**Coaxial propulsion arm for industrial drones**

**Who needs it and why**
- Small builders of survey and cargo drones, and university labs, order complete arms from our catalogue and bolt them to their own frames.
- They want one tested arm: two propellers turning opposite ways on one axis, with motors, motor controllers and arm tube.

**Ratings**
- Carries 7 kg of take-off mass in lasting hover; 150 N peak thrust.
- Folding 22 inch propellers, up to 6,500 rpm.
- Motors of 170 rpm per volt; 3 kW at the propellers at full thrust.
- 48 V battery, 60 V at most.

**Must fit**
- Standard 30 mm arm tube, ±0.1 mm. Its inboard end lies 448 mm from the propeller axis.
- The last 200 mm of tube stays bare for the frame's joint.
- Payload and landing legs need everything lower than 45 mm below the tube's axis.
- At rest, nothing higher than 120 mm above the tube's axis, for the transport case.
- Mass with tube: 1.6 kg at most.

**In use**
- Blades fold by hand at least 80 degrees either way, so that both can lie back along the arm, and stay where they are put.
- Any blade can be changed outdoors with one hand key, both hubs staying on.
- A failed controller or winding must not stop the other propeller or put out the light.
- A navigation light, visible from below.
- Outdoors, -10 to 60 °C. Dust and rain stay out of the electronics.

**Making it**
- 600 arms a year.
- We are a metal-cutting shop with small moulding and electronics lines.
- Our moulding machines take no carbon-filled plastics.

## Design

**What the arm has to carry**

The lower propeller works in the upper one's wash, so I split the 150 N as 90 N above and 60 N below.

- Power: 3 kW at 6,500 rpm (681 rad/s) is 2.2 N m a motor.
- Hover: 7 kg is 69 N. Torque follows thrust, so 2.2 × 69/150 = 1.0 N m, lasting.
- Blade pull: 34 g centred near 110 mm gives 0.034 × 0.11 × 681² = 1.7 kN.
- Fast flight: I assume that each blade's lift swings by a third. On the upper propeller that is 15 N up on one side and down on the other, at about 0.2 m: a 6 N m tilting moment.

**Two propellers, and only 45 mm below the tube**

| Layout | Result |
|---|---|
| One propeller above, one below | The same hub under the lower motor reaches 51 mm below the tube's axis; the limit is 45 |
| Upper motor on a fixed mast above the lower propeller | Three leads run up the mast; the lower hub cannot come off without unsoldering them |
| One motor geared to both | One failed winding stops both |
| Motors back to back, both propellers above, one shaft through the other | Chosen: 39.8 mm below, 105.2 mm above |

The motors share a fixed middle band, and the tube's axis lies in its middle plane. The upper motor carries the lower propeller on its bell. The lower motor drives the upper propeller.

**A long shaft through a spinning motor**

The upper blades lie 104 mm above the lower motor's nearer bearing. A third bearing in the head of the upper motor's hollow shaft cuts this overhang to 62 mm. Flex goes with a²(a + b), for overhang a and bearing span b: 104² × 117 against 62² × 104, about a third. A plain shaft equally stiff would be over 13 mm thick, too much for a hollow shaft in 15 mm bearings.

The shaft is 10 mm, in an 11 mm bore. In bending it sees 6 N m on 97 mm³, 62 MPa. Two flats and an end screw at each end drive cap and hub. The lower carrier's register enters the bore that holds the upper motor's bearings, which keeps all five bearings in line.

**Motors wound for 170 rpm/V**

At 170 rpm/V a motor gives 0.056 N m/A: 18 A in hover and 39 A at full thrust. Free speed is 48 × 170 = 8,160 rpm, which leaves room over 6,500. Each stator has 24 teeth with nine turns of 0.85 mm wire, inside 28 magnets; eight turns would give 191 rpm/V. The air gap is 0.385 mm. The drive is direct, with no gears.

**Blades that each pull with 1.7 kN**

Hand-laid carbon blades would be lighter, but 2,400 a year is much hand work. I mould them in glass-filled nylon and make the root deep: a 9 mm eye and an 8.5 mm root pad, with two flutes from below to thin the neck. The weakest section is beside the pivot hole. With no relief from the pull, 45 N of lift, 170 mm out, puts 7.7 N m on 129 mm³ there, 60 MPa. The pull adds 1.7 kN on 88 mm², 20 MPa. I take about 110 MPa as the moist material's strength at 23 °C; at 60 °C it is well below that. In fast flight the swing makes the lift 60 N: 79 + 20 = 99 MPa, too much for a hot root. Neither sum counts the stress peak at the hole's edge, so full thrust in still air isn't shown to be safe at 60 °C either.

Each eye turns on a steel sleeve held in the hub below and a plate above, so the bolt takes no shear. A wave washer and two acetal washers give 0.12 to 0.2 N m of friction; the blade's weight asks 0.03.

**Fork and tube**

The fork takes the middle band by four lugs and is open at the front, since the load ends at the front lugs. It clamps the tube in a slit socket 36 mm deep. Two M3 screws at 0.6 N m give about 1 kN each. At a friction of 0.2 the grip is about 0.2 × 2 × 2 kN × 15 mm = 12 N m, against 6 N m from the upper propeller alone.

The carbon tube sees 150 N × 448 mm = 67 N m on 912 mm³, 74 MPa. In aluminium it would weigh 147 g, not 85.

**Controllers clear of the folded blades**

One controller for each motor keeps faults apart.

| Place | Result |
|---|---|
| One above the tube, one below | The upper one reaches 38.5 mm; a folded blade's edge passes at about 34 |
| Both below, end to end | Leaves about 174 mm of tube bare; 200 is needed |
| One on each side | Chosen: 270 mm bare, 77 mm wide |

Three phase leads loop from each controller past the neck into the middle band. Supply and signal leads leave at the rear. No wire crosses a turning joint. Both controllers feed the light under the neck through diodes.

**How each piece is made at 600 a year**

| Pieces | Material | Process and what it asks |
|---|---|---|
| Fork, hubs | 7075-T6 | Milled; pockets open to the cutter |
| Motor base, brackets, controller cases | 6061-T6 | Milled; rounded inner corners |
| Stator carriers, bell caps | 6061-T6 | Turned, then milled; a carrier's bearing seats cut in one chucking |
| Stator sheets | M270-35A | Stamped, 68 a set |
| Rotor rings | S235 | Turned from tube; carry the magnets' flux |
| Shafts, pivot sleeves | Stainless 420 | Turned; the shafts' journals ground |
| Ring nut, spacers | Stainless 303 | Turned |
| Hub plates; lids | 7075-T6; 5052-H32 | Laser cut flat |
| Blades; lens | PA6-GF30; PC | Injection moulded, with draft |
| Boards | FR4 | Placed |
| Controller grommets, thermal pads; gaskets | Silicone; foam | Moulded or die cut |

Tube, bearings, magnets, wire, washers and screws are bought.

**Assembly, and changing a blade**

1. Build the upper motor and lock its ring nut. Fit the long shaft into the lower stator.
2. Screw the motor base to the fork. Set the upper motor on from above and the lower stator from below; four M3 screws clamp both carriers to the base.
3. Add the lower bell, tube and brackets.
4. Solder the leads, close the controllers and screw them on.
5. Fit the lower propeller, then the upper.

To change a lower blade, undo two bolts and lift the plate up the shaft; there are 37 mm under the upper hub. The upper plate has one more screw, in the middle. All take the same 2.5 mm key, and set screws keep the upper hub on its shaft.

**Check against the brief**

| Target | Verdict |
|---|---|
| 7 kg hover | To be tested: needs 1.0 N m; the controller's lasting 20 A gives 1.1 |
| 150 N at 3 kW | To be tested: an ideal single disc needs 2.4 kW, so 0.6 kW is left for losses. That asks for 79%, which small propellers rarely reach; pitch and twist have to be worked out first |
| 170 rpm/V, 6,500 rpm, 48 V (60 V at most) | To be tested |
| 22 inch propellers | Met: 560 mm |
| Tube 30 ±0.1 mm, end at 448 mm | Met: 30.15 mm bore, slit to clamp |
| 200 mm bare | Met: 270 mm |
| 45 mm below, 120 mm above | Met: 39.8 and 105.2 mm |
| 1.6 kg | Not shown: 1.39 kg estimated, without the leads to the frame; to be weighed. Four 1.2 m power leads at about 40 g/m make it 1.58 kg, before the signal leads. If buyers count them, they must get shorter |
| Fold 80 degrees | Met: 92 on the trailing side, 96 on the leading side |
| Blades stay put | To be tested: at least 0.12 N m against 0.03 |
| Blade change with one key | Met; the two blades of a propeller are matched for balance, so they are replaced as a pair, and the screws need fresh thread lock |
| Faults kept apart, light included | Met for a dead controller or winding, by separate drives and diodes; missed for a short circuit across the battery, unless the frame has a fuse for each controller. The arm must bring its own, one in each plus lead; their rating has to be worked out |
| Light visible from below | Met: the lens faces down, with nothing under it |
| -10 to 60 °C, dust and rain | Missed by the blade roots in fast flight at 60 °C; the rest is to be tested: the controllers have gaskets |

Weak spots, all still open:

- The third bearing is the smallest. It runs at the sum of both speeds, 13,000 rpm, and takes up to 6 N m / 41.5 mm = 145 N. If it seizes, it brakes both propellers and the aircraft can fall. It needs a fixed replacement life, set by endurance runs in dust and rain; each change takes both hubs and the lower motor off, and that motor's three leads have to be unsoldered from their controller.
- Hover leaves only a tenth of torque in hand. A heat run at 20 A and 60 °C has to show that it lasts; if not, controller or winding must grow.
- The motors are open to the air, so dust reaches their bearings. The 6802 and 6800 must be ordered with seals, which the parts list doesn't name yet.
- The controllers' fins run along the tube, across the downwash; three cross cuts open them only in part. If the heat run finds the cases too hot, the fins must be turned upright.
- Blade fatigue is unproven, and a thrown blade can kill. Eye and root pad must get deeper, by as much as fatigue and overspeed tests on moist blades at 60 °C ask; that costs weight and height.

Open points, not yet in the model that follows:

- Blade roots and fuses: both hold up the release.
- Life of the third bearing: holds it up too, until the runs give a figure.
- Blade pitch and twist, bearing seals, cooling and the leads' mass: to be settled before release.

design.py (build123d, millimetres) builds the pieces and their assembly, and ends with product, the parts list, where each made piece names the folder of its shop programs. Its other words: bodies: what moves as one, the first standing still; joins: how the copies of a body hold; joints: a tree, each at 0 in the pose drawn; holds_by: the pair that keeps a setting, or hand, or load; flexible: thin and springy; stops: copies that meet at the end of a range; cables: drawn only; order: each copy with the way it comes from, and how far; show: about six seconds of the product at work; stands: false if it is held, hung or bolted down; mounted: what a wall, door or bench holds; part_of: the larger machine; carries: the load of its use; yearly: how many are made in a year; spec: the ratings, loads, sizes and flows of such a product; drives: what moves each axis; tools: tool points with their payload; tolerances: datums, sizes and fits that matter, by piece. Part 1 of 2:

FILE: design.py
"""Coaxial propulsion arm set, 170 KV: two outrunners back to back, two folding 22 inch propellers above them, two controllers beside a carbon tube."""

import math

from build123d import *


# Heights count from the tube's axis, which is the middle plane of the motors; the lower motor is the upper one turned over.
BREAK = 0.3  # lead-in chamfers
FIT = 0.03  # clearance of pilots and glued seats, off the shaft
PITCH = {2: 0.4, 2.5: 0.45, 3: 0.5, 4: 0.7}
CLEAR = {2: 2.4, 2.5: 2.9, 3: 3.4, 4: 4.1}
DIAGONALS = (45, 135, 225, 315)

# Motor base
MOTOR_D, BAND_Z, BAND_WALL = 72, 8.8, 1.8
LUG_R, LUG_END, LUG_W, LUG_Z0, LUG_Z1, LUG_CORNER = 41, 45, 9.5, -6, 3, 1.5
LUG_ROOT = 1.6  # radius at the lugs' roots
WEB_Z, WEB_R, WEB_SPOKE, PILOT_D = 1.5, 24.5, 8, 28  # centre web and its pilot bore
CARRIER_SCREW_R, VENT_W, VENT_ARC = 18, 5.4, 36  # screws and air slots through web and carriers
LEAD_D, LEAD_ANGLE, LEAD_PITCH = 3.5, 28, 3.6  # the phase leads enter at this angle from the tube
PORT_W, PORT_H = 5.4, 12.6  # their port in the band
LEAD_RISE = 2.5  # they arch over the fork's gussets

# Stator: 24 slots
STATOR_D, STATOR_BORE, STATOR_Z0, SHEET, SHEETS = 64, 45, 10.3, 0.35, 34
STATOR_Z1 = STATOR_Z0 + SHEET * SHEETS
SLOTS, YOKE_R, TOOTH_W, SHOE_R, SLOT_MOUTH = 24, 25.6, 3, 31, 2
KEY_W, KEY_DEPTH = 3, 1  # clocks the stack on its carrier
COAT_T, COAT_R0 = 0.2, 23.7  # epoxy in the slots and on both ends of the stack; the yoke stays bare where it sits on the carrier
COIL_R0, COIL_R1, COIL_WALL = 26, 30.6, 1.68  # room for two nested layers, of five and four turns, 0.89 over the enamel
TAIL_D, TAIL_RS = 1.6, (29.9, 28, 26.1)  # the three ends of the winding

# Stator carriers and bearings
CARRIER_R, CARRIER_WALL, CARRIER_FLOOR, CARRIER_TOP, TUBE_WALL = 23.5, 1.2, 6, 24.3, 1.6
UPPER_BEARING, LOWER_BEARING, STEADY_BEARING = (15, 24, 5), (10, 19, 5), (10, 15, 4)  # 6802, 6800 and 6700 to ISO 15, all with C3 clearance for their press fits
INNER_BEARING_Z, OUTER_BEARING_Z, WAVE_H, SHOULDER = 6, 19.5, 0.8, 1.5
SEAT_PLAY = 0.02  # the outer rings slide to their preload and into line with the steady bearing, then retaining compound locks them
REGISTER_Z, REGISTER_BORE, REGISTER_PLAY = 4.5, 20.5, 0.01  # the lower carrier is centred in the very bore that holds the upper bearings

# Rotors: 28 poles
RING_Z0, RING_Z1, RING_BORE = 9.3, 24.8, 68.8
POLES, MAGNET_T, MAGNET_H, MAGNET_ARC, MAGNET_Z0 = 28, 2, 12, 10, 10.2
RIM_Z, RIM_R, CAP_HUB_R, CAP_TOP, SPOKES, SPOKE_W, WINDOW_CORNER = 26.8, 33.2, 17.5, 31, 8, 3.3, 2.1
CAP_SPIGOT_Z, CAP_UNDER, NOSE_W = 20.7, 25.2, 1.25  # spigot in the ring, and the nose that bears on the inner race
COMB_W, COMB_Z = 6.1, MAGNET_Z0 + MAGNET_H  # a notch in the spigot spaces and stops each magnet
NOSE_Z = OUTER_BEARING_Z + UPPER_BEARING[2]
BOSS_D, BOSS_TOP, BOSS_FLOOR = 16, 37, 2.5  # the end screw draws this boss of the lower cap against the bearings

# Shafts
HOLLOW_BORE, HOLLOW_Z0, HEAD_D, HEAD_Z0, HEAD_TOP = 11, 0.8, 19, 29.5, 35  # hollow shaft; its head is sunk in the cap
CAP_PRESS, HEAD_PLAY = 0.04, 0.2  # tight in the cap's bore, free in its counterbore
NUT_D, NUT_Z0, NUT_PITCH, NUT_SLOT, NUT_SLOT_H, THREAD_TOP = 19.5, 1, 1, 2.5, 1, 5.8  # its ring nut M15 x 1
SHAFT_D = 10
SHAFT_PLAY = 0.01  # in the lower cap, and in the steady bearing, where the hardened journal floats along its axis in mounting paste
COLLAR_D, COLLAR_H, END_THREAD, END_GAP = 12.5, 1.5, 11, 0.3
TIP_D, FLATS, FLAT_H, SOCKET_D, SOCKET_CORNER = 9.3, 7.5, 5, 9.8, 1.6  # two flats at each end drive through a socket in cap and hub
FLAT_PLAY = 0.08  # off the shaft's milled flats; the end screws and set screws clamp the joints
SHAFT_BOTTOM = END_GAP + BOSS_FLOOR - BOSS_TOP
LOW_HEAD = (2.8, 2.5)  # height and key of the M4 screws to DIN 7984

# Hubs, counted from their undersides
LOWER_HUB_Z, HUB_PITCH = CAP_TOP, 54.5
UPPER_HUB_Z = LOWER_HUB_Z + HUB_PITCH
PIVOT_X, HUB_W, HUB_T, PLATE_T, HUB_EDGE = 23, 18, 5.2, 2, 0.4
ROOT_T, ROOT_GAP, SHIM_T = 9, 0.2, 0.5
PLATE_Z = HUB_T + ROOT_GAP + ROOT_T + SHIM_T
ROOT_Z = HUB_T + ROOT_GAP + ROOT_T / 2
BLOCK_X, BLOCK_Y, PRONG_W, NOTCH_X = 13, 7.5, 2.5, 7.5  # the forked block between the plates stops the blades
PRONG_LEAD, PRONG_TRAIL = 15, 25  # slopes of the prongs' ends, on which the edges of a folded blade lie flat
WAIST_X, WAIST_Y, HUB_SCREW_R, HUB_SCREW_SEAT, HUB_SCREW_BORE = 7.5, 15.5, 15, 4, 5
SHAFT_HOLE, LOWER_BOSS_D, UPPER_BOSS_D, PLATE_BULGE_R = 12, 17, 17.6, 10.3
PILOT_DEPTH = HEAD_TOP - CAP_TOP + 0.2  # over the hollow shaft's head
LOWER_SLOT, UPPER_SLOT = (10.6, 6, 10.5, 2.9), (9.4, 7, 11.4, 2.8)  # place, width, length and corner
RELIEF_R, RELIEF_H, SET_SCREW_Z = 9.3, 1.2, 11
HUB_FLOOR = 1.5  # on the shaft's end
# Each blade turns on a flanged sleeve that is pressed into the hub and enters the plate, so both ends carry its pull; the bolt only clamps the plate on the sleeve's shoulder, at 2 N m
ROOT_HOLE, SLEEVE_D, SLEEVE_PRESS, SLEEVE_THREAD = 8, 7.88, 0.03, 13
FLANGE_D, FLANGE_T, FLANGE_ROOM, PLATE_HOLE, SPIGOT_PLAY, SPIGOT_H = 10, 1.2, 11, 5.5, 0.08, 1.8
SHIM_D, SPRING_ROOM = 16, 16.3  # a soft wave washer under the lower friction washer gives 0.12 to 0.2 N m of friction over the stack's scatter; a blade's weight asks 0.03
SPRING_Z = HUB_T + ROOT_GAP - SHIM_T - WAVE_H
SHAFT_TOP = UPPER_HUB_Z + PLATE_Z - HUB_FLOOR

# Blade, about 22 x 8 inches. Rows: radius, leading edge y and z, trailing edge y and z, thickness, camber
BLADE = [
    (24, 8.0, 0.0, -8.0, 0.0, 7.4, 0.0),
    (28, 8.9, 0.1, -9.1, -0.5, 7.6, 0.0),
    (33, 9.7, 0.3, -11.4, -0.9, 7.8, 0.1),
    (42, 10.8, 1.5, -18.2, -3.8, 7.4, 0.0),
    (52, 12.5, 4.0, -26.2, -9.1, 5.8, 1.5),
    (60, 13.7, 5.1, -30.4, -10.6, 5.1, 2.0),
    (68, 14.6, 5.4, -31.8, -10.5, 4.7, 2.1),
    (80, 15.3, 5.1, -31.7, -9.5, 4.2, 2.3),
    (105, 15.4, 4.3, -30.7, -7.7, 3.7, 2.1),
    (140, 13.6, 2.9, -28.7, -6.3, 3.1, 1.8),
    (180, 10.2, 1.1, -26.3, -5.6, 2.5, 1.5),
    (220, 6.3, -0.8, -23.6, -5.3, 2.0, 1.1),
    (247, 3.6, -2.0, -21.6, -5.2, 1.8, 0.9),
    (262, 2.1, -2.6, -20.4, -5.3, 1.7, 0.7),
    (269, 1.3, -2.8, -19.9, -5.3, 1.7, 0.7),
    (273, 0.6, -2.9, -19.7, -5.3, 1.7, 0.6),
    (275.5, -0.6, -2.8, -20.1, -4.6, 1.7, 0.5),
    (277.5, -3.2, -2.4, -20.8, -3.2, 1.6, 0.3),
    (279, -8.5, -1.7, -21.4, -1.8, 1.4, 0.1),
    (279.6, -12.8, -1.2, -21.6, -1.2, 1.3, 0.0),
    (280, -17.5, -0.8, -21.8, -0.8, 1.1, 0.0),
]
EDGE_LAND = 0.8  # thickness of the trailing edge
NECK_LANDS = {24: 5, 28: 4.6, 33: 3.2, 42: 1.4}  # by radius: that edge is blunt at the neck, where it meets the stop
BLADE_RISE, RISE_FROM = 1, 42  # from this radius on the blade lies above the eye's middle, so that its pull bends the neck against the lift
PAD_TIP, PAD_TIP_R, ROOT_PAD_T, ROOT_DRAFT = (17.5, -3.3), 2.5, 8.5, 1  # flat pad that runs from the root into the blade
# Two flutes along the pull core the neck out from below, and run out at both ends. Floor: radius and height
FLUTE_YS, FLUTE_R, FLUTE_DRAFT, FLUTE_FLOOR = (-3.6, 2.6), 0.6, 3, [(28, -5), (29.5, 0), (44, 0), (56, -4)]
HEEL = 1  # more wall behind the hole, where the sleeve bears

# Fork and tube
TUBE_D, TUBE_BORE, TUBE_Y0, TUBE_Y1 = 30, 27, 44, 448
CLAMP_BORE = TUBE_D + 0.15  # anodised, it takes the standard arm tube of 30 +-0.1
FORK_R, FORK_T = 37, 5
NECK_D, NECK_Y0, NECK_Y1, SIGHT_Y, SIGHT_W, SIGHT_L = 35, 40, 80, 70, 4.2, 15
TANG_X, TANG_Y, GUSSET_R, STOP_HOLE = 20, 46, 6.5, 20
KEEL_X, KEEL_Z, SLIT_W, SLIT_Y = 9, -23.5, 2, 48.5  # slit keel that clamps the tube over 30 of its 36 mm
CROSS_SLIT_W, CROSS_SLIT_Z = 1.2, -4  # frees the two jaws from the rest of the keel
CLAMP_YS, CLAMP_Z, CLAMP_SEAT_X = (56, 74), -19.3, 6

# Controllers: x along the tube, z outward from the inner face of the lid
CASE_Y, CASE_L, CASE_W, CASE_H, LID_T = 129, 84, 34, 11, 2
FINS, FIN_T, FIN_GAP, FIN_L, FIN_TOP, FIN_CHAMFER = 8, 1.25, 2.5, 73, 19.5, 3
FIN_W = FINS * FIN_T + (FINS - 1) * FIN_GAP
CROSS_XS, CROSS_W, CROSS_DEPTH, HUMP_X0, HUMP_X1 = (-8, -15.8, -23.6), 1.5, 4.8, 2.5, 28.5
LID_SCREW_X, LID_SCREW_Y, EAR_X, EAR_W = 39.5, 14, 45.5, 6
WIRE_Z, WIRE_PITCH, STUB_Y = 4.3, 8.7, 189
ROOM_L, ROOM_W, ROOM_FLOOR, ROOM_CORNER, HUMP_WALL = 73, 30.4, 9.8, 2.5, 1.25
GASKET_T, GASKET_GAP, LID_STOP_R = 1, 0.65, 1.5  # the lid lands on four stops and squeezes the foam by 35%
BOARD_L, BOARD_W, BOARD_T, BOARD_Z, POST_W, POST_LAND, POST_ROOT = 72, 29, 1.6, 7.2, 4.4, 14, 2.1
NOTCH_W, NOTCH_FLOOR, RIB_W, RIB_L, RIB_H, LEAD_GRIP = 23, BOARD_Z, 2, 18, 1, 0.3  # grommets; their holes are tight on the leads
POST_THREAD, LID_THREAD, LID_SINK = 4.1, 5, 4.5
POST_XS, POST_Y = (-33.2, 0, 28), (FIN_W - FIN_GAP) / 2 - FIN_T  # a pair of screws at each end of the power stage, and one at the supply
POSTS = [(x, y) for x in POST_XS for y in (-POST_Y, POST_Y)]
PAD_X, PAD_L, PAD_W, PAD_T, PAD_GAP = -17, 26, 27, 1, 0.7  # thermal pad under the power stage, squeezed by 30%
# The stripped end of each power lead lies straight on a land of the board's open side
LAND_X, LAND_L, PHASE_PITCH, PHASE_CORE_D, SUPPLY_CORE_D = 33.2, 4.6, 4.6, 1.9, 2.4
LIGHT_LEAD_D, LIGHT_LEAD_Y = 1.6, 8.4

# Brackets round the tube
BRACKET_W, BRACKET_H, BRACKET_T, BRACKET_CORNER, TIE_SLOT, TIE_Z = 34, 49, 6, 1.5, (12, 4.4), 20
BRACKET_SCREW_Z, BRACKET_THREAD, EAR_THREAD = -20.5, 9, 6.8
CASE_X = BRACKET_W / 2 + LID_T

# Navigation light under the neck
LIGHT_Y, LIGHT_W, LIGHT_L, LIGHT_SCREW_X, LENS_H, LENS_WALL, LENS_BOSS_D, LENS_DRAFT, LENS_THREAD = 45.5, 21, 16, 6.5, 4, 1.4, 4.6, 2, 5.2
LIGHT_CORNER, LIGHT_PAD_X, LIGHT_PAD_Y = 2.5, 5.4, 5.2


def polar(r, angle):
    return r * math.cos(math.radians(angle)), r * math.sin(math.radians(angle))


def corners(x, y):
    return [(x, y), (-x, y), (-x, -y), (x, -y)]


def chamfered(points):
    """The outline with a chamfer at each point that has a third number."""
    out = []
    for before, point, after in zip([points[-1], *points], points, [*points[1:], points[0]]):
        here = Vector(point[:2])
        out += [tuple(here + (Vector(p[:2]) - here).normalized() * point[2])[:2] for p in (before, after)] if len(point) > 2 else [point]
    return out


def half_section(points):
    """Sketch of a turned piece through (radius, height) points."""
    with BuildSketch(Plane.XZ) as sketch:
        with BuildLine():
            Polyline(*chamfered(points), close=True)
        make_face()
    return sketch.sketch


def tangent_web(a, ra, b, rb):
    """Corners of the web between two circles; a radius of 0 is a point."""
    way, lean = math.degrees(math.atan2(b[1] - a[1], b[0] - a[0])), math.degrees(math.acos((ra - rb) / math.dist(a, b)))
    points = [tuple(Vector(c) + Vector(polar(r, way + side * lean)))[:2] for c, r, side in ((a, ra, -1), (b, rb, -1), (b, rb, 1), (a, ra, 1))]
    return list(dict.fromkeys(points))


def blind_thread(d, depth):
    """A tapped hole down from z = 0, with the drill's run-on and point."""
    core, bottom = (d - PITCH[d]) / 2, -depth - 2 * PITCH[d]
    with BuildPart() as hole:
        revolve(half_section([(0, 0), (d / 2, 0), (d / 2, -depth), (core, -depth), (core, bottom), (0, bottom - core * math.tan(math.radians(20)))]), Axis.Z)
    return hole.part


def spoked_windows(inner, outer, count, width, corner, start=0):
    with BuildSketch() as windows:
        Circle(outer)
        Circle(inner, mode=Mode.SUBTRACT)
        with PolarLocations((inner + outer) / 2, count, start):
            Rectangle(outer, width, mode=Mode.SUBTRACT)
        fillet([v for v in windows.vertices() if abs(v.Y) > 1e-6], corner)
    return windows.sketch


def vent_slots():
    with BuildSketch() as slots:
        for angle in DIAGONALS:
            with BuildLine(mode=Mode.PRIVATE) as arc:
                CenterArc((0, 0), CARRIER_SCREW_R, angle + 45 - VENT_ARC / 2, VENT_ARC)
            SlotArc(arc.edges()[0], VENT_W)
    return slots.sketch


def lead_plane(side, r):
    """Square to the phase leads, where they pass the radius r."""
    return Plane((*polar(r, 90 - side * LEAD_ANGLE), 0), x_dir=(0, 0, 1), z_dir=(*polar(1, 90 - side * LEAD_ANGLE), 0))


# ---------------------------------------------------------------- motors


def make_motor_base():
    with BuildPart() as base:
        with BuildSketch(Plane.XY.offset(LUG_Z0)) as lugs:
            Circle(MOTOR_D / 2)
            with PolarLocations(LUG_END / 2, 4, 45):
                RectangleRounded(LUG_END, LUG_W, LUG_CORNER)
            fillet([v for v in lugs.vertices() if abs(math.hypot(v.X, v.Y) - MOTOR_D / 2) < 0.01 and abs(v.Y) > 1], LUG_ROOT)
        extrude(amount=LUG_Z1 - LUG_Z0)
        Cylinder(MOTOR_D / 2, 2 * BAND_Z)
        with BuildSketch(Plane.XY.offset(WEB_Z), Plane.XY.offset(-BAND_Z)):
            Circle(MOTOR_D / 2 - BAND_WALL)
        extrude(amount=BAND_Z - WEB_Z, mode=Mode.SUBTRACT)
        extrude(spoked_windows(WEB_R, MOTOR_D / 2 - BAND_WALL, 4, WEB_SPOKE, 3, 45), WEB_Z, both=True, mode=Mode.SUBTRACT)
        extrude(vent_slots(), WEB_Z, both=True, mode=Mode.SUBTRACT)
        Hole(PILOT_D / 2)
        with PolarLocations(CARRIER_SCREW_R, 4, 45), Locations((0, 0), (LUG_R - CARRIER_SCREW_R, 0)):
            Hole(CLEAR[3] / 2)
        with BuildSketch(lead_plane(1, MOTOR_D / 2 + 1), lead_plane(-1, MOTOR_D / 2 + 1)):
            SlotOverall(PORT_H, PORT_W)
        extrude(amount=-4, mode=Mode.SUBTRACT)
    return base.part


def carrier_outside(bearing):
    """The upper carrier has a pilot for the base; the lower one has a register that reaches through the base into the upper one."""
    pilot, end = ((PILOT_D - FIT) / 2, 0.2) if bearing == UPPER_BEARING else ((UPPER_BEARING[1] + SEAT_PLAY - REGISTER_PLAY) / 2, -REGISTER_Z)
    seat = (STATOR_BORE - 2 * FIT) / 2
    return [(pilot, end, BREAK), (pilot, WEB_Z), (CARRIER_R, WEB_Z, BREAK), (CARRIER_R, STATOR_Z0), (seat, STATOR_Z0), (seat, STATOR_Z1, BREAK)]


def carrier_mouth(bearing):
    """The inside, from the inner bearing's seat to the end of the pilot or register."""
    mouth = [((bearing[1] + SEAT_PLAY) / 2, 0.2, BREAK)]
    return mouth if bearing == UPPER_BEARING else [*mouth, (REGISTER_BORE / 2, 0.2), (REGISTER_BORE / 2, -REGISTER_Z)]


def carrier_shoulder(bearing):
    """The step between the bearings; the wave washer lies on its upper side in both motors."""
    low, high = INNER_BEARING_Z + bearing[2], OUTER_BEARING_Z
    return (low, high - WAVE_H) if bearing == UPPER_BEARING else (low + WAVE_H, high)


def stator_carrier(bearing, screw_hole):
    seat, wall, (low, high) = (bearing[1] + SEAT_PLAY) / 2, STATOR_BORE / 2 - CARRIER_WALL, carrier_shoulder(bearing)
    with BuildPart() as carrier:
        revolve(half_section([*carrier_outside(bearing), (wall, STATOR_Z1), (wall, CARRIER_FLOOR), (seat + TUBE_WALL, CARRIER_FLOOR), (seat + TUBE_WALL, CARRIER_TOP),
                              (seat, CARRIER_TOP, BREAK), (seat, high), (seat - SHOULDER, high), (seat - SHOULDER, low), (seat, low), *carrier_mouth(bearing)]), Axis.Z)
        extrude(vent_slots(), CARRIER_FLOOR, mode=Mode.SUBTRACT)
        with PolarLocations(CARRIER_SCREW_R, 4, 45):
            Hole(screw_hole / 2)
        with BuildSketch(Plane.XY.offset(STATOR_Z0)):
            with Locations((0, -STATOR_BORE / 2)):
                Rectangle(KEY_W + 0.2, 4)
        extrude(amount=STATOR_Z1 - STATOR_Z0, mode=Mode.SUBTRACT)
    return carrier.part


def make_upper_carrier():
    return stator_carrier(UPPER_BEARING, 3)


def make_lower_carrier():
    return stator_carrier(LOWER_BEARING, CLEAR[3])


def stator_slots(coat=0):
    with BuildSketch() as slots:
        add(spoked_windows(YOKE_R + coat, SHOE_R - coat, SLOTS, TOOTH_W + 2 * coat, 0.3 - coat))
        with PolarLocations(SHOE_R, SLOTS, 180 / SLOTS):
            Rectangle(4, SLOT_MOUTH - 2 * coat)
    return slots.sketch


def make_lamination():
    with BuildPart() as lamination:
        with BuildSketch():
            Circle(STATOR_D / 2)
            add(stator_slots(), mode=Mode.SUBTRACT)
            Circle(STATOR_BORE / 2, mode=Mode.SUBTRACT)
            with Locations((0, -STATOR_BORE / 2)):
                RectangleRounded(KEY_W, 2 * KEY_DEPTH, 0.3)
        extrude(amount=SHEET)
    return lamination.part


def make_stator_coat():
    """Lines the slots and covers both ends of the bonded stack; the faces toward the magnets stay bare."""
    with BuildPart() as coat:
        with BuildSketch(Plane.XY.offset(STATOR_Z0 - COAT_T)):
            Circle(STATOR_D / 2)
            Circle(STATOR_BORE / 2, mode=Mode.SUBTRACT)
            add(stator_slots(COAT_T), mode=Mode.SUBTRACT)
        extrude(amount=STATOR_Z1 - STATOR_Z0 + 2 * COAT_T)
        with BuildSketch(Plane.XY.offset(STATOR_Z0)):
            Circle(STATOR_D / 2 + 0.5)
            add(stator_slots(), mode=Mode.SUBTRACT)
        extrude(amount=STATOR_Z1 - STATOR_Z0, mode=Mode.SUBTRACT)
        Cylinder(COAT_R0, 2 * STATOR_Z0, mode=Mode.SUBTRACT)
    return coat.part


def make_winding():
    """24 coils, the ring of cross-overs under them, and three tails that take the phase leads."""
    height, width, under = STATOR_Z1 - STATOR_Z0 + 2 * COAT_T, TOOTH_W + 2 * COAT_T, STATOR_Z0 - COAT_T - COIL_WALL + 0.6
    with BuildPart() as coil:
        with BuildSketch(Plane.YZ.offset(COIL_R0)):
            with Locations((0, (STATOR_Z0 + STATOR_Z1) / 2)):
                RectangleRounded(width + 2 * COIL_WALL, height + 2 * COIL_WALL, 2.3)
                Rectangle(width, height, mode=Mode.SUBTRACT)
        extrude(amount=COIL_R1 - COIL_R0)
    with BuildPart() as winding:
        with PolarLocations(0, SLOTS):
            add(coil.part)
        revolve(half_section([(COIL_R0 - 1, under - 1.2), (COIL_R1 + 0.3, under - 1.2), (COIL_R1 + 0.3, under - 0.4), (COIL_R0 - 1, under - 0.4)]), Axis.Z)
        for r, end in zip(TAIL_RS, (LEAD_PITCH, 0, -LEAD_PITCH)):
            with BuildSketch(Plane.XY.offset(end - 1)):
                with Locations(polar(r, 90 - LEAD_ANGLE)):
                    Circle(TAIL_D / 2)
            extrude(amount=under - end)
    return winding.part


def rotor_ring_section():
    return [(RING_BORE / 2, RING_Z0), (MOTOR_D / 2, RING_Z0, 0.2), (MOTOR_D / 2, RING_Z1, 0.2), (RING_BORE / 2, RING_Z1, BREAK)]


def make_rotor_ring():
    with BuildPart() as ring:
        revolve(half_section(rotor_ring_section()), Axis.Z)
    return ring.part


def make_magnet():
    outer = (RING_BORE - FIT) / 2
    with BuildPart() as magnet:
        revolve(half_section([(outer - MAGNET_T, 0), (outer, 0), (outer, MAGNET_H), (outer - MAGNET_T, MAGNET_H)]), Axis.Z, MAGNET_ARC)
    return magnet.part


def cap_rim():
    spigot = (RING_BORE - FIT) / 2
    return [(RIM_R, CAP_SPIGOT_Z), (spigot, CAP_SPIGOT_Z, BREAK), (spigot, RING_Z1), (MOTOR_D / 2, RING_Z1), (MOTOR_D / 2, RIM_Z, 0.4), (RIM_R, RIM_Z), (CAP_HUB_R + 0.5, CAP_TOP - 0.5), (CAP_HUB_R, CAP_TOP)]


def bell_cap(bore, boss):
    with BuildPart() as cap:
        revolve(half_section([*cap_rim(), *boss, (bore / 2, NOSE_Z, BREAK), (bore / 2 + NOSE_W, NOSE_Z), (bore / 2 + NOSE_W, CAP_UNDER), (RIM_R, CAP_UNDER)]), Axis.Z)
        extrude(spoked_windows(CAP_HUB_R, RIM_R, SPOKES, SPOKE_W, WINDOW_CORNER), CAP_TOP, mode=Mode.SUBTRACT)
        with BuildSketch():
            with PolarLocations(RING_BORE / 2 - 1, POLES):
                Rectangle(4, COMB_W)
        extrude(amount=COMB_Z, mode=Mode.SUBTRACT)
    return cap.part


def drive_socket():
    """Takes the two flats at an end of the long shaft."""
    with BuildSketch() as socket:
        Circle(SOCKET_D / 2)
        Rectangle(SOCKET_D + 1, FLATS, mode=Mode.INTERSECT)
        fillet(socket.vertices().filter_by(lambda v: abs(v.Y) > 1), SOCKET_CORNER)
    return socket.sketch


def head_seat():
    r = (HEAD_D + HEAD_PLAY) / 2
    return [(r, CAP_TOP, BREAK), (r, HEAD_Z0), (UPPER_BEARING[0] / 2, HEAD_Z0, BREAK)]


def make_upper_cap():
    with BuildPart() as cap:
        add(bell_cap(UPPER_BEARING[0], head_seat()))
        with PolarLocations(HUB_SCREW_R, 4, 45):
            Hole(2.5 / 2)
    return cap.part


CAP_SOCKET_Z = BOSS_TOP - BOSS_FLOOR - FLAT_H


def make_lower_cap():
    with BuildPart() as cap:
        add(bell_cap(SHAFT_D, [(BOSS_D / 2, CAP_TOP), (BOSS_D / 2, BOSS_TOP, BREAK), (CLEAR[4] / 2, BOSS_TOP), (CLEAR[4] / 2, CAP_SOCKET_Z), (SHAFT_D / 2, CAP_SOCKET_Z)]))
        with BuildSketch(Plane.XY.offset(CAP_SOCKET_Z)):
            add(drive_socket())
        extrude(amount=FLAT_H, mode=Mode.SUBTRACT)
    return cap.part


def hollow_shaft_outside():
    """Journal for the bearings, then the tight seat for the cap, then the head that pilots the hub."""
    journal, seat, head = UPPER_BEARING[0] / 2, (UPPER_BEARING[0] + CAP_PRESS) / 2, (HEAD_D - FIT) / 2
    return [(journal, HOLLOW_Z0, 0.7), (journal, NOSE_Z), (seat, NOSE_Z + 0.5), (seat, HEAD_Z0), (head, HEAD_Z0), (head, HEAD_TOP, BREAK)]


def hollow_shaft_inside():
    seat, floor = STEADY_BEARING[1] / 2, HEAD_TOP - STEADY_BEARING[2]
    return [(seat, HEAD_TOP, BREAK), (seat, floor), (seat - 0.8, floor), (seat - 0.8, floor - 0.4), (HOLLOW_BORE / 2, floor - 0.4), (HOLLOW_BORE / 2, HOLLOW_Z0)]


def make_hollow_shaft():
    with BuildPart() as shaft:
        revolve(half_section(hollow_shaft_outside() + hollow_shaft_inside()), Axis.Z)
    return shaft.part


def make_ring_nut():
    thread, top = UPPER_BEARING[0] / 2, INNER_BEARING_Z
    with BuildPart() as nut:
        revolve(half_section([(thread, NUT_Z0), (NUT_D / 2, NUT_Z0, BREAK), (NUT_D / 2, top - 1), (thread + NOSE_W, top), (thread + 0.2, top), (thread + 0.2, top - 1), (thread, top - 1)]), Axis.Z)
        with Locations((0, 0, NUT_Z0)):
            Box(NUT_D + 1, NUT_SLOT, 2 * NUT_SLOT_H, mode=Mode.SUBTRACT)
    return nut.part


def ring(bore, outside, height):
    with BuildPart() as part:
        with BuildSketch():
            Circle(outside / 2)
            Circle(bore / 2, mode=Mode.SUBTRACT)
        extrude(amount=height)
    return part.part


SPACER, LOWER_SPACER = ((bore + 0.1, bore + 2 * NOSE_W, OUTER_BEARING_Z - INNER_BEARING_Z - width) for bore, _, width in (UPPER_BEARING, LOWER_BEARING))


def make_bearing_spacer():
    return ring(*SPACER)


def make_lower_spacer():
    return ring(*LOWER_SPACER)


def long_shaft_section():
    """Full size under the lower motor's bearings, a close fit in cap and steady bearing, and a sliding fit in the hub."""
    full, close, slip, tip, collar = SHAFT_D / 2, (SHAFT_D - SHAFT_PLAY) / 2, (SHAFT_D - FIT) / 2, TIP_D / 2, -INNER_BEARING_Z
    low, high = SHAFT_BOTTOM + FLAT_H, SHAFT_TOP - FLAT_H
    return [(0, SHAFT_BOTTOM), (tip, SHAFT_BOTTOM, 0.5), (tip, low), (close, low + 0.5), (close, -NOSE_Z - 0.5), (full, -NOSE_Z), (full, collar), (COLLAR_D / 2, collar), (COLLAR_D / 2, collar + COLLAR_H),
            (close, collar + COLLAR_H), (close, HEAD_TOP + 1), (slip, HEAD_TOP + 1.5), (slip, high - 0.5), (tip, high), (tip, SHAFT_TOP, 0.5), (0, SHAFT_TOP)]


def make_long_shaft():
    with BuildPart() as shaft:
        revolve(half_section(long_shaft_section()), Axis.Z)
        with Locations((0, 0, SHAFT_TOP), Location((0, 0, SHAFT_BOTTOM), (180, 0, 0))):
            add(blind_thread(4, END_THREAD), mode=Mode.SUBTRACT)
            with GridLocations(0, FLATS - FLAT_PLAY + 2, 1, 2):
                Box(SHAFT_D, 2, 2 * FLAT_H, mode=Mode.SUBTRACT)
    return shaft.part


# ---------------------------------------------------------------- propellers


def stop_block(boss, hand):
    """Carries the top plate; its four prongs end the blades' folding. hand: 1 under a propeller that turns anticlockwise."""
    inner = BLOCK_Y - PRONG_W
    left, right = (BLOCK_X - PRONG_W / 2 * math.tan(math.radians(slope)) for slope in (PRONG_LEAD, PRONG_TRAIL)[::hand])
    end = [(right, -BLOCK_Y), (2 * BLOCK_X - right, -inner), (2 * BLOCK_X - left, inner), (left, BLOCK_Y)]
    with BuildSketch(Plane.XY.offset(HUB_T)) as block:
        Polygon(*end, *[(-x, -y) for x, y in end], align=None)
        Circle(boss / 2)
        fillet([v for v in block.vertices() if abs(v.X) < BLOCK_X - 1], 2.1)
        with Locations((NOTCH_X + 5, 0), (-NOTCH_X - 5, 0)):
            RectangleRounded(10, 2 * inner, 2.5, mode=Mode.SUBTRACT)
        fillet([v for v in block.vertices() if abs(v.X) > BLOCK_X - 1], BREAK)
    return block.sketch


def pivot_seats():
    """The bores for the sleeves, and round each the room for its wave washer."""
    with BuildPart() as seats:
        with GridLocations(2 * PIVOT_X, 0, 2, 1):
            Cylinder(ROOT_HOLE / 2, 2 * HUB_T)
            with Locations((0, 0, HUB_T)):
                Cylinder(SPRING_ROOM / 2, 2 * (HUB_T - SPRING_Z))
    return seats.part


def hub_reliefs():
    with BuildSketch() as reliefs:
        with GridLocations(2 * (PIVOT_X + 2), 0, 2, 1):
            SlotCenterToCenter(4, 2 * RELIEF_R)
    return reliefs.sketch


def make_lower_hub():
    with BuildPart() as hub:
        with BuildSketch():
            with GridLocations(2 * PIVOT_X, 0, 2, 1):
                Circle(HUB_W / 2)
            x, y = tangent_web((WAIST_X, WAIST_Y), 0, (PIVOT_X, 0), HUB_W / 2)[2]
            Polygon((x, y), (WAIST_X, WAIST_Y), (-WAIST_X, WAIST_Y), (-x, y), (-x, -y), (-WAIST_X, -WAIST_Y), (WAIST_X, -WAIST_Y), (x, -y), align=None)
        extrude(amount=HUB_T)
        chamfer(hub.faces().sort_by(Axis.Z)[-1].edges(), HUB_EDGE)
        add(pivot_seats(), mode=Mode.SUBTRACT)
        extrude(stop_block(LOWER_BOSS_D, 1), PLATE_Z - HUB_T)
        revolve(half_section([(0, 0), (HEAD_D / 2 + BREAK, 0), (HEAD_D / 2, BREAK), (HEAD_D / 2, PILOT_DEPTH), (SHAFT_HOLE / 2, PILOT_DEPTH), (SHAFT_HOLE / 2, PLATE_Z), (0, PLATE_Z)]), Axis.Z, mode=Mode.SUBTRACT)
        with GridLocations(2 * PIVOT_X, 0, 2, 1):
            Cylinder(FLANGE_ROOM / 2, 2 * RELIEF_H, mode=Mode.SUBTRACT)
        with Locations((0, 0, HUB_T)), PolarLocations(HUB_SCREW_R, 4, 45):
            CounterBoreHole(CLEAR[2.5] / 2, HUB_SCREW_BORE / 2, HUB_T - HUB_SCREW_SEAT)
    return hub.part


HUB_SOCKET_Z = PLATE_Z - HUB_FLOOR - FLAT_H + END_GAP


def make_upper_hub():
    with BuildPart() as hub:
        with BuildSketch():
            SlotCenterToCenter(2 * PIVOT_X, HUB_W)
        extrude(amount=HUB_T)
        add(pivot_seats(), mode=Mode.SUBTRACT)
        extrude(stop_block(UPPER_BOSS_D, -1), PLATE_Z - HUB_T)
        extrude(hub_reliefs(), RELIEF_H, mode=Mode.SUBTRACT)
        revolve(half_section([(0, 0), (SHAFT_D / 2 + BREAK, 0), (SHAFT_D / 2, BREAK), (SHAFT_D / 2, HUB_SOCKET_Z), (0, HUB_SOCKET_Z)]), Axis.Z, mode=Mode.SUBTRACT)
        extrude(drive_socket(), PLATE_Z - HUB_FLOOR, mode=Mode.SUBTRACT)
        Hole(CLEAR[4] / 2)
        with Locations(Location((0, 0, SET_SCREW_Z), (90, 0, 0))):
            Cylinder(3 / 2, HUB_W, mode=Mode.SUBTRACT)
    return hub.part


def hub_plate(slot, hole, bulge=None):
    place, width, length, corner = slot
    with BuildPart() as plate:
        with BuildSketch() as outline:
            SlotCenterToCenter(2 * PIVOT_X, HUB_W)
            if bulge:
                Circle(bulge)
                fillet([v for v in outline.vertices() if abs(v.X) < bulge], 5)
        extrude(amount=PLATE_T)
        chamfer(plate.faces().sort_by(Axis.Z)[-1].edges(), BREAK)
        with BuildSketch():
            with GridLocations(2 * place, 0, 2, 1):
                RectangleRounded(width, length, corner)
        extrude(amount=PLATE_T, mode=Mode.SUBTRACT)
        Hole(hole / 2)
        with GridLocations(2 * PIVOT_X, 0, 2, 1):
            Hole(PLATE_HOLE / 2)
    return plate.part


def make_lower_plate():
    return hub_plate(LOWER_SLOT, SHAFT_HOLE, PLATE_BULGE_R)


def make_upper_plate():
    return hub_plate(UPPER_SLOT, CLEAR[4])


def sleeve_outside():
    """From the top down: spigot in the plate, journal in the blade, tight seat in the hub, flange."""
    spigot, journal, seat = (PLATE_HOLE - SPIGOT_PLAY) / 2, SLEEVE_D / 2, (ROOT_HOLE + SLEEVE_PRESS) / 2
    return [(spigot, PLATE_Z + SPIGOT_H, BREAK), (spigot, PLATE_Z), (journal, PLATE_Z, BREAK), (journal, SPRING_Z + BREAK), (seat, SPRING_Z), (seat, RELIEF_H), (FLANGE_D / 2, RELIEF_H), (FLANGE_D / 2, RELIEF_H - FLANGE_T)]


def make_pivot_sleeve():
    top, core = PLATE_Z + SPIGOT_H, (4 - PITCH[4]) / 2
    with BuildPart() as sleeve:
        revolve(half_section([*sleeve_outside(), (core, RELIEF_H - FLANGE_T), (core, top - SLEEVE_THREAD), (4 / 2, top - SLEEVE_THREAD), (4 / 2, top)]), Axis.Z)
    return sleeve.part


def aerofoil(row):
    """Points from the trailing edge over the back, round the nose and along the face; x counts from the pivot."""
    r, y0, z0, y1, z1, thickness, camber = row
    points, land, rise = [], NECK_LANDS.get(r, EDGE_LAND), BLADE_RISE if r >= RISE_FROM else 0
    for k in range(-9, 10):
        u = 1 - math.cos(k * math.pi / 18)
        half = 5 * (thickness - 0.3 * land) * (0.2969 * u**0.5 - 0.126 * u - 0.3516 * u**2 + 0.2843 * u**3 - 0.1036 * u**4) + u * land / 2  # NACA four-digit thickness
        mean = rise + z0 + (z1 - z0) * u + camber * u * (1 - u) * (5.4 - 3.4 * u)
        points.append(Vector(r - PIVOT_X, y0 + (y1 - y0) * u, mean - math.copysign(half, k)))
    return points


def blade_section(row):
    points = aerofoil(row)
    return Face(Wire([Edge.make_spline(points, parameters=list(range(len(points)))), Edge.make_line(points[-1], points[0])]))


def blade_root():
    with BuildSketch() as root:
        with Locations((-HEEL / 2, 0)):
            SlotCenterToCenter(HEEL, HUB_W)
        with Locations(PAD_TIP):
            Circle(PAD_TIP_R)
        Polygon(*tangent_web((0, 0), HUB_W / 2 - 1.5, PAD_TIP, PAD_TIP_R), align=None)
        fillet([v for v in root.vertices() if 1 < v.X < HUB_W / 2], PAD_TIP_R)
    return root.sketch


def neck_flute():
    y, z = polar(FLUTE_R, FLUTE_DRAFT)
    mouth = y + ROOT_T * math.tan(math.radians(FLUTE_DRAFT))
    with BuildPart() as flute:
        with BuildSketch(*[Plane.YZ.shift_origin((0, 0, floor - FLUTE_R)).offset(r - PIVOT_X) for r, floor in FLUTE_FLOOR]):
            with BuildLine():
                Polyline((y, z), (mouth, z - ROOT_T), (-mouth, z - ROOT_T), (-y, z))
                ThreePointArc((-y, z), (0, FLUTE_R), (y, z))
            make_face()
        loft(ruled=True)
    return flute.part


def blade_body():
    with BuildPart() as blade:
        loft([blade_section(row) for row in BLADE])
        extrude(blade_root(), ROOT_PAD_T / 2, both=True, taper=ROOT_DRAFT)
        Cylinder(SHIM_D / 2, ROOT_T)  # the eye is thickest between the friction washers
    return blade.part


def make_lower_blade():
    """Turns anticlockwise, seen from above."""
    with BuildPart() as blade:
        add(blade_body())
        with Locations(*[(0, y) for y in FLUTE_YS]):
            add(neck_flute(), mode=Mode.SUBTRACT)
        Hole(ROOT_HOLE / 2)
    return blade.part


def make_upper_blade():
    """Turns clockwise."""
    with BuildPart() as blade:
        add(make_lower_blade())
        mirror(about=Plane.XZ, mode=Mode.REPLACE)
    return blade.part


# ---------------------------------------------------------------- fork, brackets and light


def fork_outline():
    with BuildSketch(Plane.XY.offset(LUG_Z0 - FORK_T)) as fork:
        Circle(LUG_END)
        x, y = tangent_web((0, 0), LUG_END, (TANG_X, TANG_Y), 0)[0]
        Polygon((x, y), (TANG_X, TANG_Y), (-TANG_X, TANG_Y), (-x, y), align=None)
        Circle(FORK_R, mode=Mode.SUBTRACT)
        with Locations((0, -LUG_W / math.sqrt(2))):
            Rectangle(MOTOR_D, MOTOR_D, rotation=225, align=(Align.MIN, Align.MIN), mode=Mode.SUBTRACT)  # open between the front lugs
        fillet([v for v in fork.vertices() if v.Y < -20], LUG_CORNER)
    return fork.sketch


def neck_section(y, gussets=False):
    with BuildSketch(Plane.XZ.offset(-y)) as neck:
        Circle(NECK_D / 2)
        x, z = tangent_web((0, 0), NECK_D / 2, (KEEL_X, KEEL_Z), 0)[2]
        Polygon((x, z), (-x, z), (-KEEL_X, KEEL_Z), (KEEL_X, KEEL_Z), align=None)
        if gussets:
            with Locations((0, LUG_Z0 - FORK_T / 2)):
                Rectangle(2 * LUG_END, FORK_T)
            fillet([v for v in neck.vertices() if abs(v.X) < NECK_D / 2 and abs(abs(v.Y - LUG_Z0 + FORK_T / 2) - FORK_T / 2) < 0.01], GUSSET_R)
    return neck.sketch


def make_fork():
    with BuildPart() as gussets:
        extrude(neck_section(TANG_Y, gussets=True), TANG_Y - NECK_Y0)
        extrude(fork_outline(), NECK_D, both=True, mode=Mode.INTERSECT)
    with BuildPart() as fork:
        extrude(fork_outline(), FORK_T)
        extrude(neck_section(NECK_Y1), NECK_Y1 - NECK_Y0)
        add(gussets.part)
        bore = CLAMP_BORE / 2
        socket = half_section([(0, NECK_Y0), (STOP_HOLE / 2, NECK_Y0), (STOP_HOLE / 2, TUBE_Y0), (bore, TUBE_Y0), (bore, NECK_Y1 - 0.5), (bore + 0.5, NECK_Y1), (0, NECK_Y1)])
        revolve(socket.rotate(Axis.X, -90), Axis.Y, mode=Mode.SUBTRACT)
        with PolarLocations(LUG_R, 4, 45):
            Hole(CLEAR[3] / 2)
        with BuildSketch():
            with Locations((0, SIGHT_Y)):
                SlotOverall(SIGHT_L, SIGHT_W)
        extrude(amount=NECK_D, mode=Mode.SUBTRACT)
        with BuildSketch():
            with Locations((0, NECK_Y1)):
                SlotCenterToCenter(2 * (NECK_Y1 - SLIT_Y), SLIT_W, rotation=90)
        extrude(amount=KEEL_Z, mode=Mode.SUBTRACT)
        with Locations((0, SLIT_Y, CROSS_SLIT_Z)):
            Box(NECK_D, CROSS_SLIT_W, NECK_D, align=(Align.CENTER, Align.MIN, Align.MAX), mode=Mode.SUBTRACT)
        for x0, x1, d in ((CLAMP_SEAT_X, NECK_D / 2, 6), (0, CLAMP_SEAT_X, CLEAR[3]), (-NECK_D / 2, 0, 3)):
            with BuildSketch(Plane.YZ.offset(x0)):
                with Locations(*[(y, CLAMP_Z) for y in CLAMP_YS]):
                    Circle(d / 2)
            extrude(amount=x1 - x0, mode=Mode.SUBTRACT)
        with Locations(*[Location((side * LIGHT_SCREW_X, LIGHT_Y, KEEL_Z), (180, 0, 0)) for side in (1, -1)]):
            add(blind_thread(2, LENS_THREAD), mode=Mode.SUBTRACT)
    return fork.part

def make_bracket():
    """Drawn flat: y is up on the arm."""
    with BuildPart() as bracket:
        with BuildSketch():
            RectangleRounded(BRACKET_W, BRACKET_H, BRACKET_CORNER)
            Circle(CLAMP_BORE / 2, mode=Mode.SUBTRACT)
        extrude(amount=BRACKET_T / 2, both=True)
        chamfer([e for e in bracket.edges().filter_by(GeomType.CIRCLE) if e.radius > 10], BREAK)
        with BuildSketch():
            with Locations((0, TIE_Z)):
                SlotOverall(*TIE_SLOT)
            Rectangle(SLIT_W, BRACKET_H, align=(Align.CENTER, Align.MAX))
        extrude(amount=BRACKET_T, both=True, mode=Mode.SUBTRACT)
        with Locations(*[Location((x, y, 0), (0, math.copysign(90, x), 0)) for x, y in corners(BRACKET_W / 2, LID_SCREW_Y)]):
            add(blind_thread(3, EAR_THREAD), mode=Mode.SUBTRACT)
        for x0, x1, d in ((0, BRACKET_W / 2, CLEAR[3]), (-BRACKET_THREAD, 0, 3), (-BRACKET_W / 2, -BRACKET_THREAD, CLEAR[3])):
            with BuildSketch(Plane.YZ.offset(x0)):
                with Locations((BRACKET_SCREW_Z, 0)):
                    Circle(d / 2)
            extrude(amount=x1 - x0, mode=Mode.SUBTRACT)
    return bracket.part


def make_light_board():
    with BuildPart() as board:
        with BuildSketch():
            RectangleRounded(LIGHT_W, LIGHT_L, LIGHT_CORNER)
            with GridLocations(2 * LIGHT_SCREW_X, 0, 2, 1):
                Circle(1.1, mode=Mode.SUBTRACT)
        extrude(amount=BOARD_T)
    return board.part


def lens_room():
    with BuildPart() as room:
        with BuildSketch() as floor:
            RectangleRounded(LIGHT_W - 2 * LENS_WALL, LIGHT_L - 2 * LENS_WALL, 1.1)
            with GridLocations(2 * LIGHT_SCREW_X + 4, 0, 2, 1):
                SlotCenterToCenter(4, LENS_BOSS_D, mode=Mode.SUBTRACT)
            fillet([v for v in floor.vertices() if abs(v.Y) < LENS_BOSS_D and abs(v.X) > LIGHT_W / 2 - LENS_WALL - 0.01], 1)
        extrude(amount=LENS_H - LENS_WALL, taper=LENS_DRAFT)
        fillet(room.faces().sort_by(Axis.Z)[-1].edges(), 0.4)
    return room.part


def lens_body():
    with BuildPart() as body:
        with BuildSketch():
            RectangleRounded(LIGHT_W, LIGHT_L, LIGHT_CORNER)
        extrude(amount=LENS_H, taper=LENS_DRAFT)
        fillet(body.faces().sort_by(Axis.Z)[-1].edges(), 1)
    return body.part


def make_lens():
    with BuildPart() as lens:
        add(lens_body())
        add(lens_room(), mode=Mode.SUBTRACT)
        with GridLocations(2 * LIGHT_SCREW_X, 0, 2, 1):
            Hole(CLEAR[2] / 2)
        with BuildSketch():
            with Locations((LIGHT_PAD_X, LIGHT_L / 2), (-LIGHT_PAD_X, LIGHT_L / 2)):
                Rectangle(LIGHT_LEAD_D + 0.3, 5)  # the leads leave here, held and sealed by neutral RTV silicone like the rim
        extrude(amount=LIGHT_LEAD_D + 0.3, mode=Mode.SUBTRACT)
    return lens.part


# ---------------------------------------------------------------- controllers


def fin_channels():
    """Place and floor of each channel; the outer two stay higher, over the threads of the posts."""
    places = [(k - (FINS - 2) / 2) * (FIN_T + FIN_GAP) for k in range(FINS - 1)]
    return [(y, POST_LAND if abs(y) > POST_Y - 1 else CASE_H) for y in places]


def seal_outline(play=0):
    """The case without the four stops round the lid's screws, which lie outside the seal."""
    r = LID_STOP_R + play
    with BuildSketch() as seal:
        Rectangle(CASE_L, CASE_W)
        with Locations(*corners(LID_SCREW_X + 4, LID_SCREW_Y + 4)):
            RectangleRounded(2 * (4 + r), 2 * (4 + r), r, mode=Mode.SUBTRACT)
    return seal.sketch


def case_room(x0, x1, width=ROOM_W):
    with BuildSketch() as room:
        with Locations(((x0 + x1) / 2, 0)):
            RectangleRounded(x1 - x0, width, ROOM_CORNER)
    return room.sketch


def case_floor(x0=-ROOM_L / 2, width=ROOM_W, x1=ROOM_L / 2):
    """The room between the posts, which alone touch the board; the front pair stands in the corners."""
    reach = 10  # of a post into the walls
    with BuildSketch() as floor:
        with Locations(((x0 + x1) / 2, 0)):
            Rectangle(x1 - x0, width)
        for x, y in POSTS:
            with Locations((x, y + math.copysign(reach / 2, y))):
                SlotCenterToCenter(reach, POST_W, rotation=90, mode=Mode.SUBTRACT)
                if x == POST_XS[0]:
                    Rectangle(reach, POST_W + reach, align=(Align.MAX, Align.CENTER), mode=Mode.SUBTRACT)
        fillet([v for v in floor.vertices() if abs(v.Y) > width / 2 - 0.01 or not x0 + 0.01 < v.X < x1 - 0.01], POST_ROOT)
    return floor.sketch


def case_rooms():
    """Name, top, floor and sketch of each level inside the case."""
    seat, between, well = BOARD_Z + PAD_GAP, 2 * POST_Y - POST_W - 0.2, FIN_TOP - HUMP_WALL
    return [("room", 0, BOARD_Z, case_room(-ROOM_L / 2, ROOM_L / 2)),
            ("pad seat", BOARD_Z, seat, case_floor()),
            ("room under the phase leads", seat, ROOM_FLOOR, case_room(-ROOM_L / 2, PAD_X - PAD_L / 2, between)),
            ("floor between the posts", seat, ROOM_FLOOR, case_floor(POST_XS[1] + POST_W / 2 + POST_ROOT / 2)),
            ("capacitor well", ROOM_FLOOR, well, case_room(HUMP_X0 + HUMP_WALL, POST_XS[2] - POST_W, FIN_W - 2 * HUMP_WALL)),
            ("rear of the well", ROOM_FLOOR, well, case_room(POST_XS[2] - 2 * POST_W, HUMP_X1 - HUMP_WALL, between))]


def make_controller_case():
    with BuildPart() as case:
        with BuildSketch():
            Rectangle(CASE_L, CASE_W)
        extrude(amount=CASE_H)
        with BuildSketch(Plane.XY.offset(CASE_H)):
            Rectangle(FIN_L, FIN_W)
        extrude(amount=FIN_TOP - CASE_H)
        chamfer(case.edges().group_by(Axis.Z)[-1].filter_by(Axis.Y), FIN_CHAMFER)
        for y, floor in fin_channels():
            with BuildSketch(Plane.XY.offset(floor)):
                with Locations((HUMP_X0 - FIN_L / 2, y), (HUMP_X1 + FIN_L / 2, y)):
                    SlotOverall(FIN_L, FIN_GAP)
            extrude(amount=FIN_TOP, mode=Mode.SUBTRACT)
        with Locations(*[(x, 0, FIN_TOP) for x in CROSS_XS]):
            Box(CROSS_W, CASE_W, 2 * CROSS_DEPTH, mode=Mode.SUBTRACT)
        extrude(seal_outline(), GASKET_GAP, mode=Mode.SUBTRACT)
        for _, _, floor, sketch in case_rooms():
            extrude(sketch, floor, mode=Mode.SUBTRACT)
        Box(CASE_L, NOTCH_W, 2 * NOTCH_FLOOR, mode=Mode.SUBTRACT)
        with BuildSketch():
            with GridLocations((CASE_L + ROOM_L) / 2, 0, 2, 1):
                SlotOverall(RIB_L, RIB_W, rotation=90)
        extrude(amount=NOTCH_FLOOR + RIB_H, mode=Mode.SUBTRACT)
        with Locations(*[Location((x, y, BOARD_Z), (180, 0, 0)) for x, y in POSTS]):
            add(blind_thread(2, POST_THREAD), mode=Mode.SUBTRACT)
        with Locations(*corners(LID_SCREW_X, LID_SCREW_Y)):
            Hole((2 - PITCH[2]) / 2)
            Cylinder(2 / 2, 2 * LID_THREAD, mode=Mode.SUBTRACT)
    return case.part


def make_controller_lid():
    with BuildPart() as lid:
        with BuildSketch() as outline:
            Rectangle(2 * EAR_X + EAR_W, CASE_W)
            with GridLocations(CASE_L + 10, 0, 2, 1):
                Rectangle(10, CASE_W - 2 * EAR_W, mode=Mode.SUBTRACT)
            fillet(outline.vertices(), 1.5)
        extrude(amount=LID_T)
        with Locations(*corners(EAR_X, LID_SCREW_Y)):
            Hole(CLEAR[3] / 2)
        with Locations((0, 0, LID_T)), Locations(*corners(LID_SCREW_X, LID_SCREW_Y)):
            CounterSinkHole(CLEAR[2] / 2, LID_SINK / 2, counter_sink_angle=90)
    return lid.part


def make_gasket():
    with BuildPart() as gasket:
        extrude(seal_outline(0.1), GASKET_T)
    return gasket.part


def make_thermal_pad():
    with BuildPart() as pad:
        with BuildSketch():
            RectangleRounded(PAD_L, PAD_W, 1)
        extrude(amount=PAD_T)
    return pad.part


def grommet(pitch, light_lead):
    """Fills an end notch of the case; z runs along the leads, and y toward the notch's floor."""
    length, height = (CASE_L - ROOM_L) / 2, NOTCH_FLOOR - GASKET_GAP
    with BuildPart() as part:
        with BuildSketch():
            with Locations((0, GASKET_GAP + height / 2)):
                Rectangle(NOTCH_W, height)
            with Locations(*[(k * pitch, WIRE_Z) for k in (-1, 0, 1)]):
                Circle((LEAD_D - LEAD_GRIP) / 2, mode=Mode.SUBTRACT)
            if light_lead:
                with Locations((LIGHT_LEAD_Y, WIRE_Z)):
                    Circle((LIGHT_LEAD_D - LEAD_GRIP) / 2, mode=Mode.SUBTRACT)
        extrude(amount=length / 2, both=True)
        with Locations((0, NOTCH_FLOOR, 0)):
            Box(RIB_L - RIB_W, 2 * RIB_H - 0.2, RIB_W - 0.2)
    return part.part


def make_phase_grommet():
    return grommet(PHASE_PITCH, light_lead=True)


def make_supply_grommet():
    return grommet(WIRE_PITCH, light_lead=False)


def make_controller_board():
    with BuildPart() as board:
        with BuildSketch():
            RectangleRounded(BOARD_L, BOARD_W, ROOM_CORNER)
            with Locations(*POSTS):
                Circle(1.1, mode=Mode.SUBTRACT)
        extrude(amount=BOARD_T)
    return board.part


# ---------------------------------------------------------------- bought parts


def make_cap_screw(d, length, head=None):
    """ISO 4762, or DIN 7984 with the low head given as height and key."""
    across, (height, key) = {2: 3.8, 2.5: 4.5, 3: 5.5, 4: 7}[d], head or (d, {2: 1.5, 2.5: 2, 3: 2.5}[d])
    with BuildPart() as screw:
        revolve(half_section([(0, -length), (d / 2, -length, 0.12 * d), (d / 2, 0), (across / 2, 0), (across / 2, height, 0.1 * d), (0, height)]), Axis.Z)
        with BuildSketch(Plane.XY.offset(height)):
            RegularPolygon(key / 2, 6, major_radius=False)
        extrude(amount=-0.55 * height, mode=Mode.SUBTRACT)
    return screw.part


def make_lid_screw():
    with BuildPart() as screw:
        revolve(half_section([(0, -6), (1, -6, 0.2), (1, -1.24), (2.24, 0), (0, 0)]), Axis.Z)
        with BuildSketch():
            RegularPolygon(0.65, 6, major_radius=False)
        extrude(amount=-0.9, mode=Mode.SUBTRACT)
    return screw.part


def make_set_screw():
    with BuildPart() as screw:
        revolve(half_section([(0, -5), (1.5, -5, 0.36), (1.5, 0), (0, 0)]), Axis.Z)
        with BuildSketch():
            RegularPolygon(0.75, 6, major_radius=False)
        extrude(amount=-1.5, mode=Mode.SUBTRACT)
    return screw.part


def make_lock_nut():
    d, flats, hexagon, height = 3, 5.5, 2.4, 4
    with BuildPart() as nut:
        with BuildSketch():
            RegularPolygon(flats / 2, 6, major_radius=False)
        extrude(amount=hexagon)
        revolve(half_section([(0, hexagon), (0.47 * flats, hexagon), (0.47 * flats, height, 0.4), (0, height)]), Axis.Z)
        Hole(d / 2)
    return nut.part


def make_bearing_rings(bore, outside, width):
    race = bore + 0.32 * (outside - bore)
    return ring(bore, race, width), ring(race + 0.5, outside, width)


def make_port_grommet():
    with BuildPart() as part:
        with BuildSketch():
            SlotOverall(PORT_H, PORT_W)
        extrude(amount=-BAND_WALL - 0.2)
        with BuildSketch(Plane.XY, Plane.XY.offset(-BAND_WALL - 0.8)):
            SlotOverall(PORT_H + 1, PORT_W + 1)
        extrude(amount=0.6)
        with BuildSketch():
            SlotCenterToCenter(2 * LEAD_PITCH, LEAD_D + 0.2)
        extrude(amount=5, both=True, mode=Mode.SUBTRACT)
    return part.part


# ---------------------------------------------------------------- assembly

MID = BOSS_TOP + LOW_HEAD[0]  # the lower end screw is the lowest point
UP = Pos(0, 0, MID)
DOWN = UP * Rot(0, 180, 0)
MOTORS = (UP, DOWN)
FLIP = Rot(180, 0, 0)
HUBS = (UP * Pos(0, 0, LOWER_HUB_Z), UP * Pos(0, 0, UPPER_HUB_Z))
PIVOTS = [hub * Rot(0, 0, turn) * Pos(PIVOT_X, 0, 0) for hub in HUBS for turn in (0, 180)]
CASES = [side * Plane((CASE_X, CASE_Y, 0), x_dir=(0, 1, 0), z_dir=(1, 0, 0)).location for side in MOTORS]
BRACKETS = [UP * Pos(0, CASE_Y + side * EAR_X, 0) * Rot(90, 0, 0) for side in (-1, 1)]
LUGS = [UP * Rot(0, 0, angle) * Pos(LUG_R, 0, 0) for angle in DIAGONALS]
LIGHT = UP * Pos(0, LIGHT_Y, KEEL_Z) * Rot(0, 180, 0)
GROMMET_X = (CASE_L + ROOM_L) / 4

if __name__ == "__main__":
    lamination, winding, rotor_ring, magnet = make_lamination(), make_winding(), make_rotor_ring(), make_magnet()
    (upper_inner, upper_outer), (lower_inner, lower_outer), (steady_inner, steady_outer) = (make_bearing_rings(*size) for size in (UPPER_BEARING, LOWER_BEARING, STEADY_BEARING))
    lower_blade, upper_blade, sleeve, shim = make_lower_blade(), make_upper_blade(), make_pivot_sleeve(), ring(ROOT_HOLE, SHIM_D, SHIM_T)
    case, lid, gasket, board, pad, bracket = make_controller_case(), make_controller_lid(), make_gasket(), make_controller_board(), make_thermal_pad(), make_bracket()
    stator_coat, low_screw = make_stator_coat(), make_cap_screw(4, 12, LOW_HEAD)
    assembly = Compound(children=[
        UP * make_fork(),  # Fork-1
        UP * Pos(0, TUBE_Y0, 0) * Rot(-90, 0, 0) * ring(TUBE_BORE, TUBE_D, TUBE_Y1 - TUBE_Y0),  # Arm tube-1
        *[UP * Pos(CLAMP_SEAT_X, y, CLAMP_Z) * Rot(0, 90, 0) * make_cap_screw(3, 12) for y in CLAMP_YS],  # Clamp screw with thread lock
        UP * make_motor_base(),  # Motor base-1
        *[lug * Pos(0, 0, LUG_Z0 - FORK_T - 0.5) * FLIP * make_cap_screw(3, 20) for lug in LUGS],  # Lug screw
        *[lug * Pos(0, 0, LUG_Z0 - FORK_T - 0.5) * ring(3.2, 7, 0.5) for lug in LUGS],  # Lug washer
        *[lug * Pos(0, 0, LUG_Z1) * Rot(0, 0, 30) * make_lock_nut() for lug in LUGS],  # Lug nut
        *[UP * lead_plane(side, MOTOR_D / 2).location * make_port_grommet() for side in (1, -1)],  # Port grommet
        UP * make_upper_carrier(),  # Upper stator carrier-1
        DOWN * make_lower_carrier(),  # Lower stator carrier-1
        *[DOWN * Pos(*polar(CARRIER_SCREW_R, angle), CARRIER_FLOOR) * make_cap_screw(3, 12) for angle in DIAGONALS],  # Carrier screw with thread lock
        *[motor * Pos(0, 0, STATOR_Z0 + k * SHEET) * lamination for motor in MOTORS for k in range(SHEETS)],  # Stator lamination
        *[motor * stator_coat for motor in MOTORS],  # Stator coat
        *[motor * winding for motor in MOTORS],  # Stator winding
        *[motor * rotor_ring for motor in MOTORS],  # Rotor ring
        *[motor * Pos(0, 0, MAGNET_Z0) * Rot(0, 0, k * 360 / POLES - MAGNET_ARC / 2) * magnet for motor in MOTORS for k in range(POLES)],  # Rotor magnet
        UP * make_upper_cap(),  # Upper bell cap-1
        DOWN * make_lower_cap(),  # Lower bell cap-1
        UP * make_hollow_shaft(),  # Hollow shaft-1
        UP * make_ring_nut(),  # Ring nut with thread lock-1
        UP * Pos(0, 0, INNER_BEARING_Z + UPPER_BEARING[2]) * make_bearing_spacer(),  # Bearing spacer-1
        *[UP * Pos(0, 0, z) * upper_inner for z in (INNER_BEARING_Z, OUTER_BEARING_Z)],  # Upper bearing inner ring
        *[UP * Pos(0, 0, z) * upper_outer for z in (INNER_BEARING_Z, OUTER_BEARING_Z)],  # Upper bearing outer ring
        UP * Pos(0, 0, OUTER_BEARING_Z - WAVE_H) * ring(20, 23.7, WAVE_H),  # Upper wave washer-1
        *[DOWN * Pos(0, 0, z) * lower_inner for z in (INNER_BEARING_Z, OUTER_BEARING_Z)],  # Lower bearing inner ring
        *[DOWN * Pos(0, 0, z) * lower_outer for z in (INNER_BEARING_Z, OUTER_BEARING_Z)],  # Lower bearing outer ring
        DOWN * Pos(0, 0, INNER_BEARING_Z + LOWER_BEARING[2]) * make_lower_spacer(),  # Lower bearing spacer-1
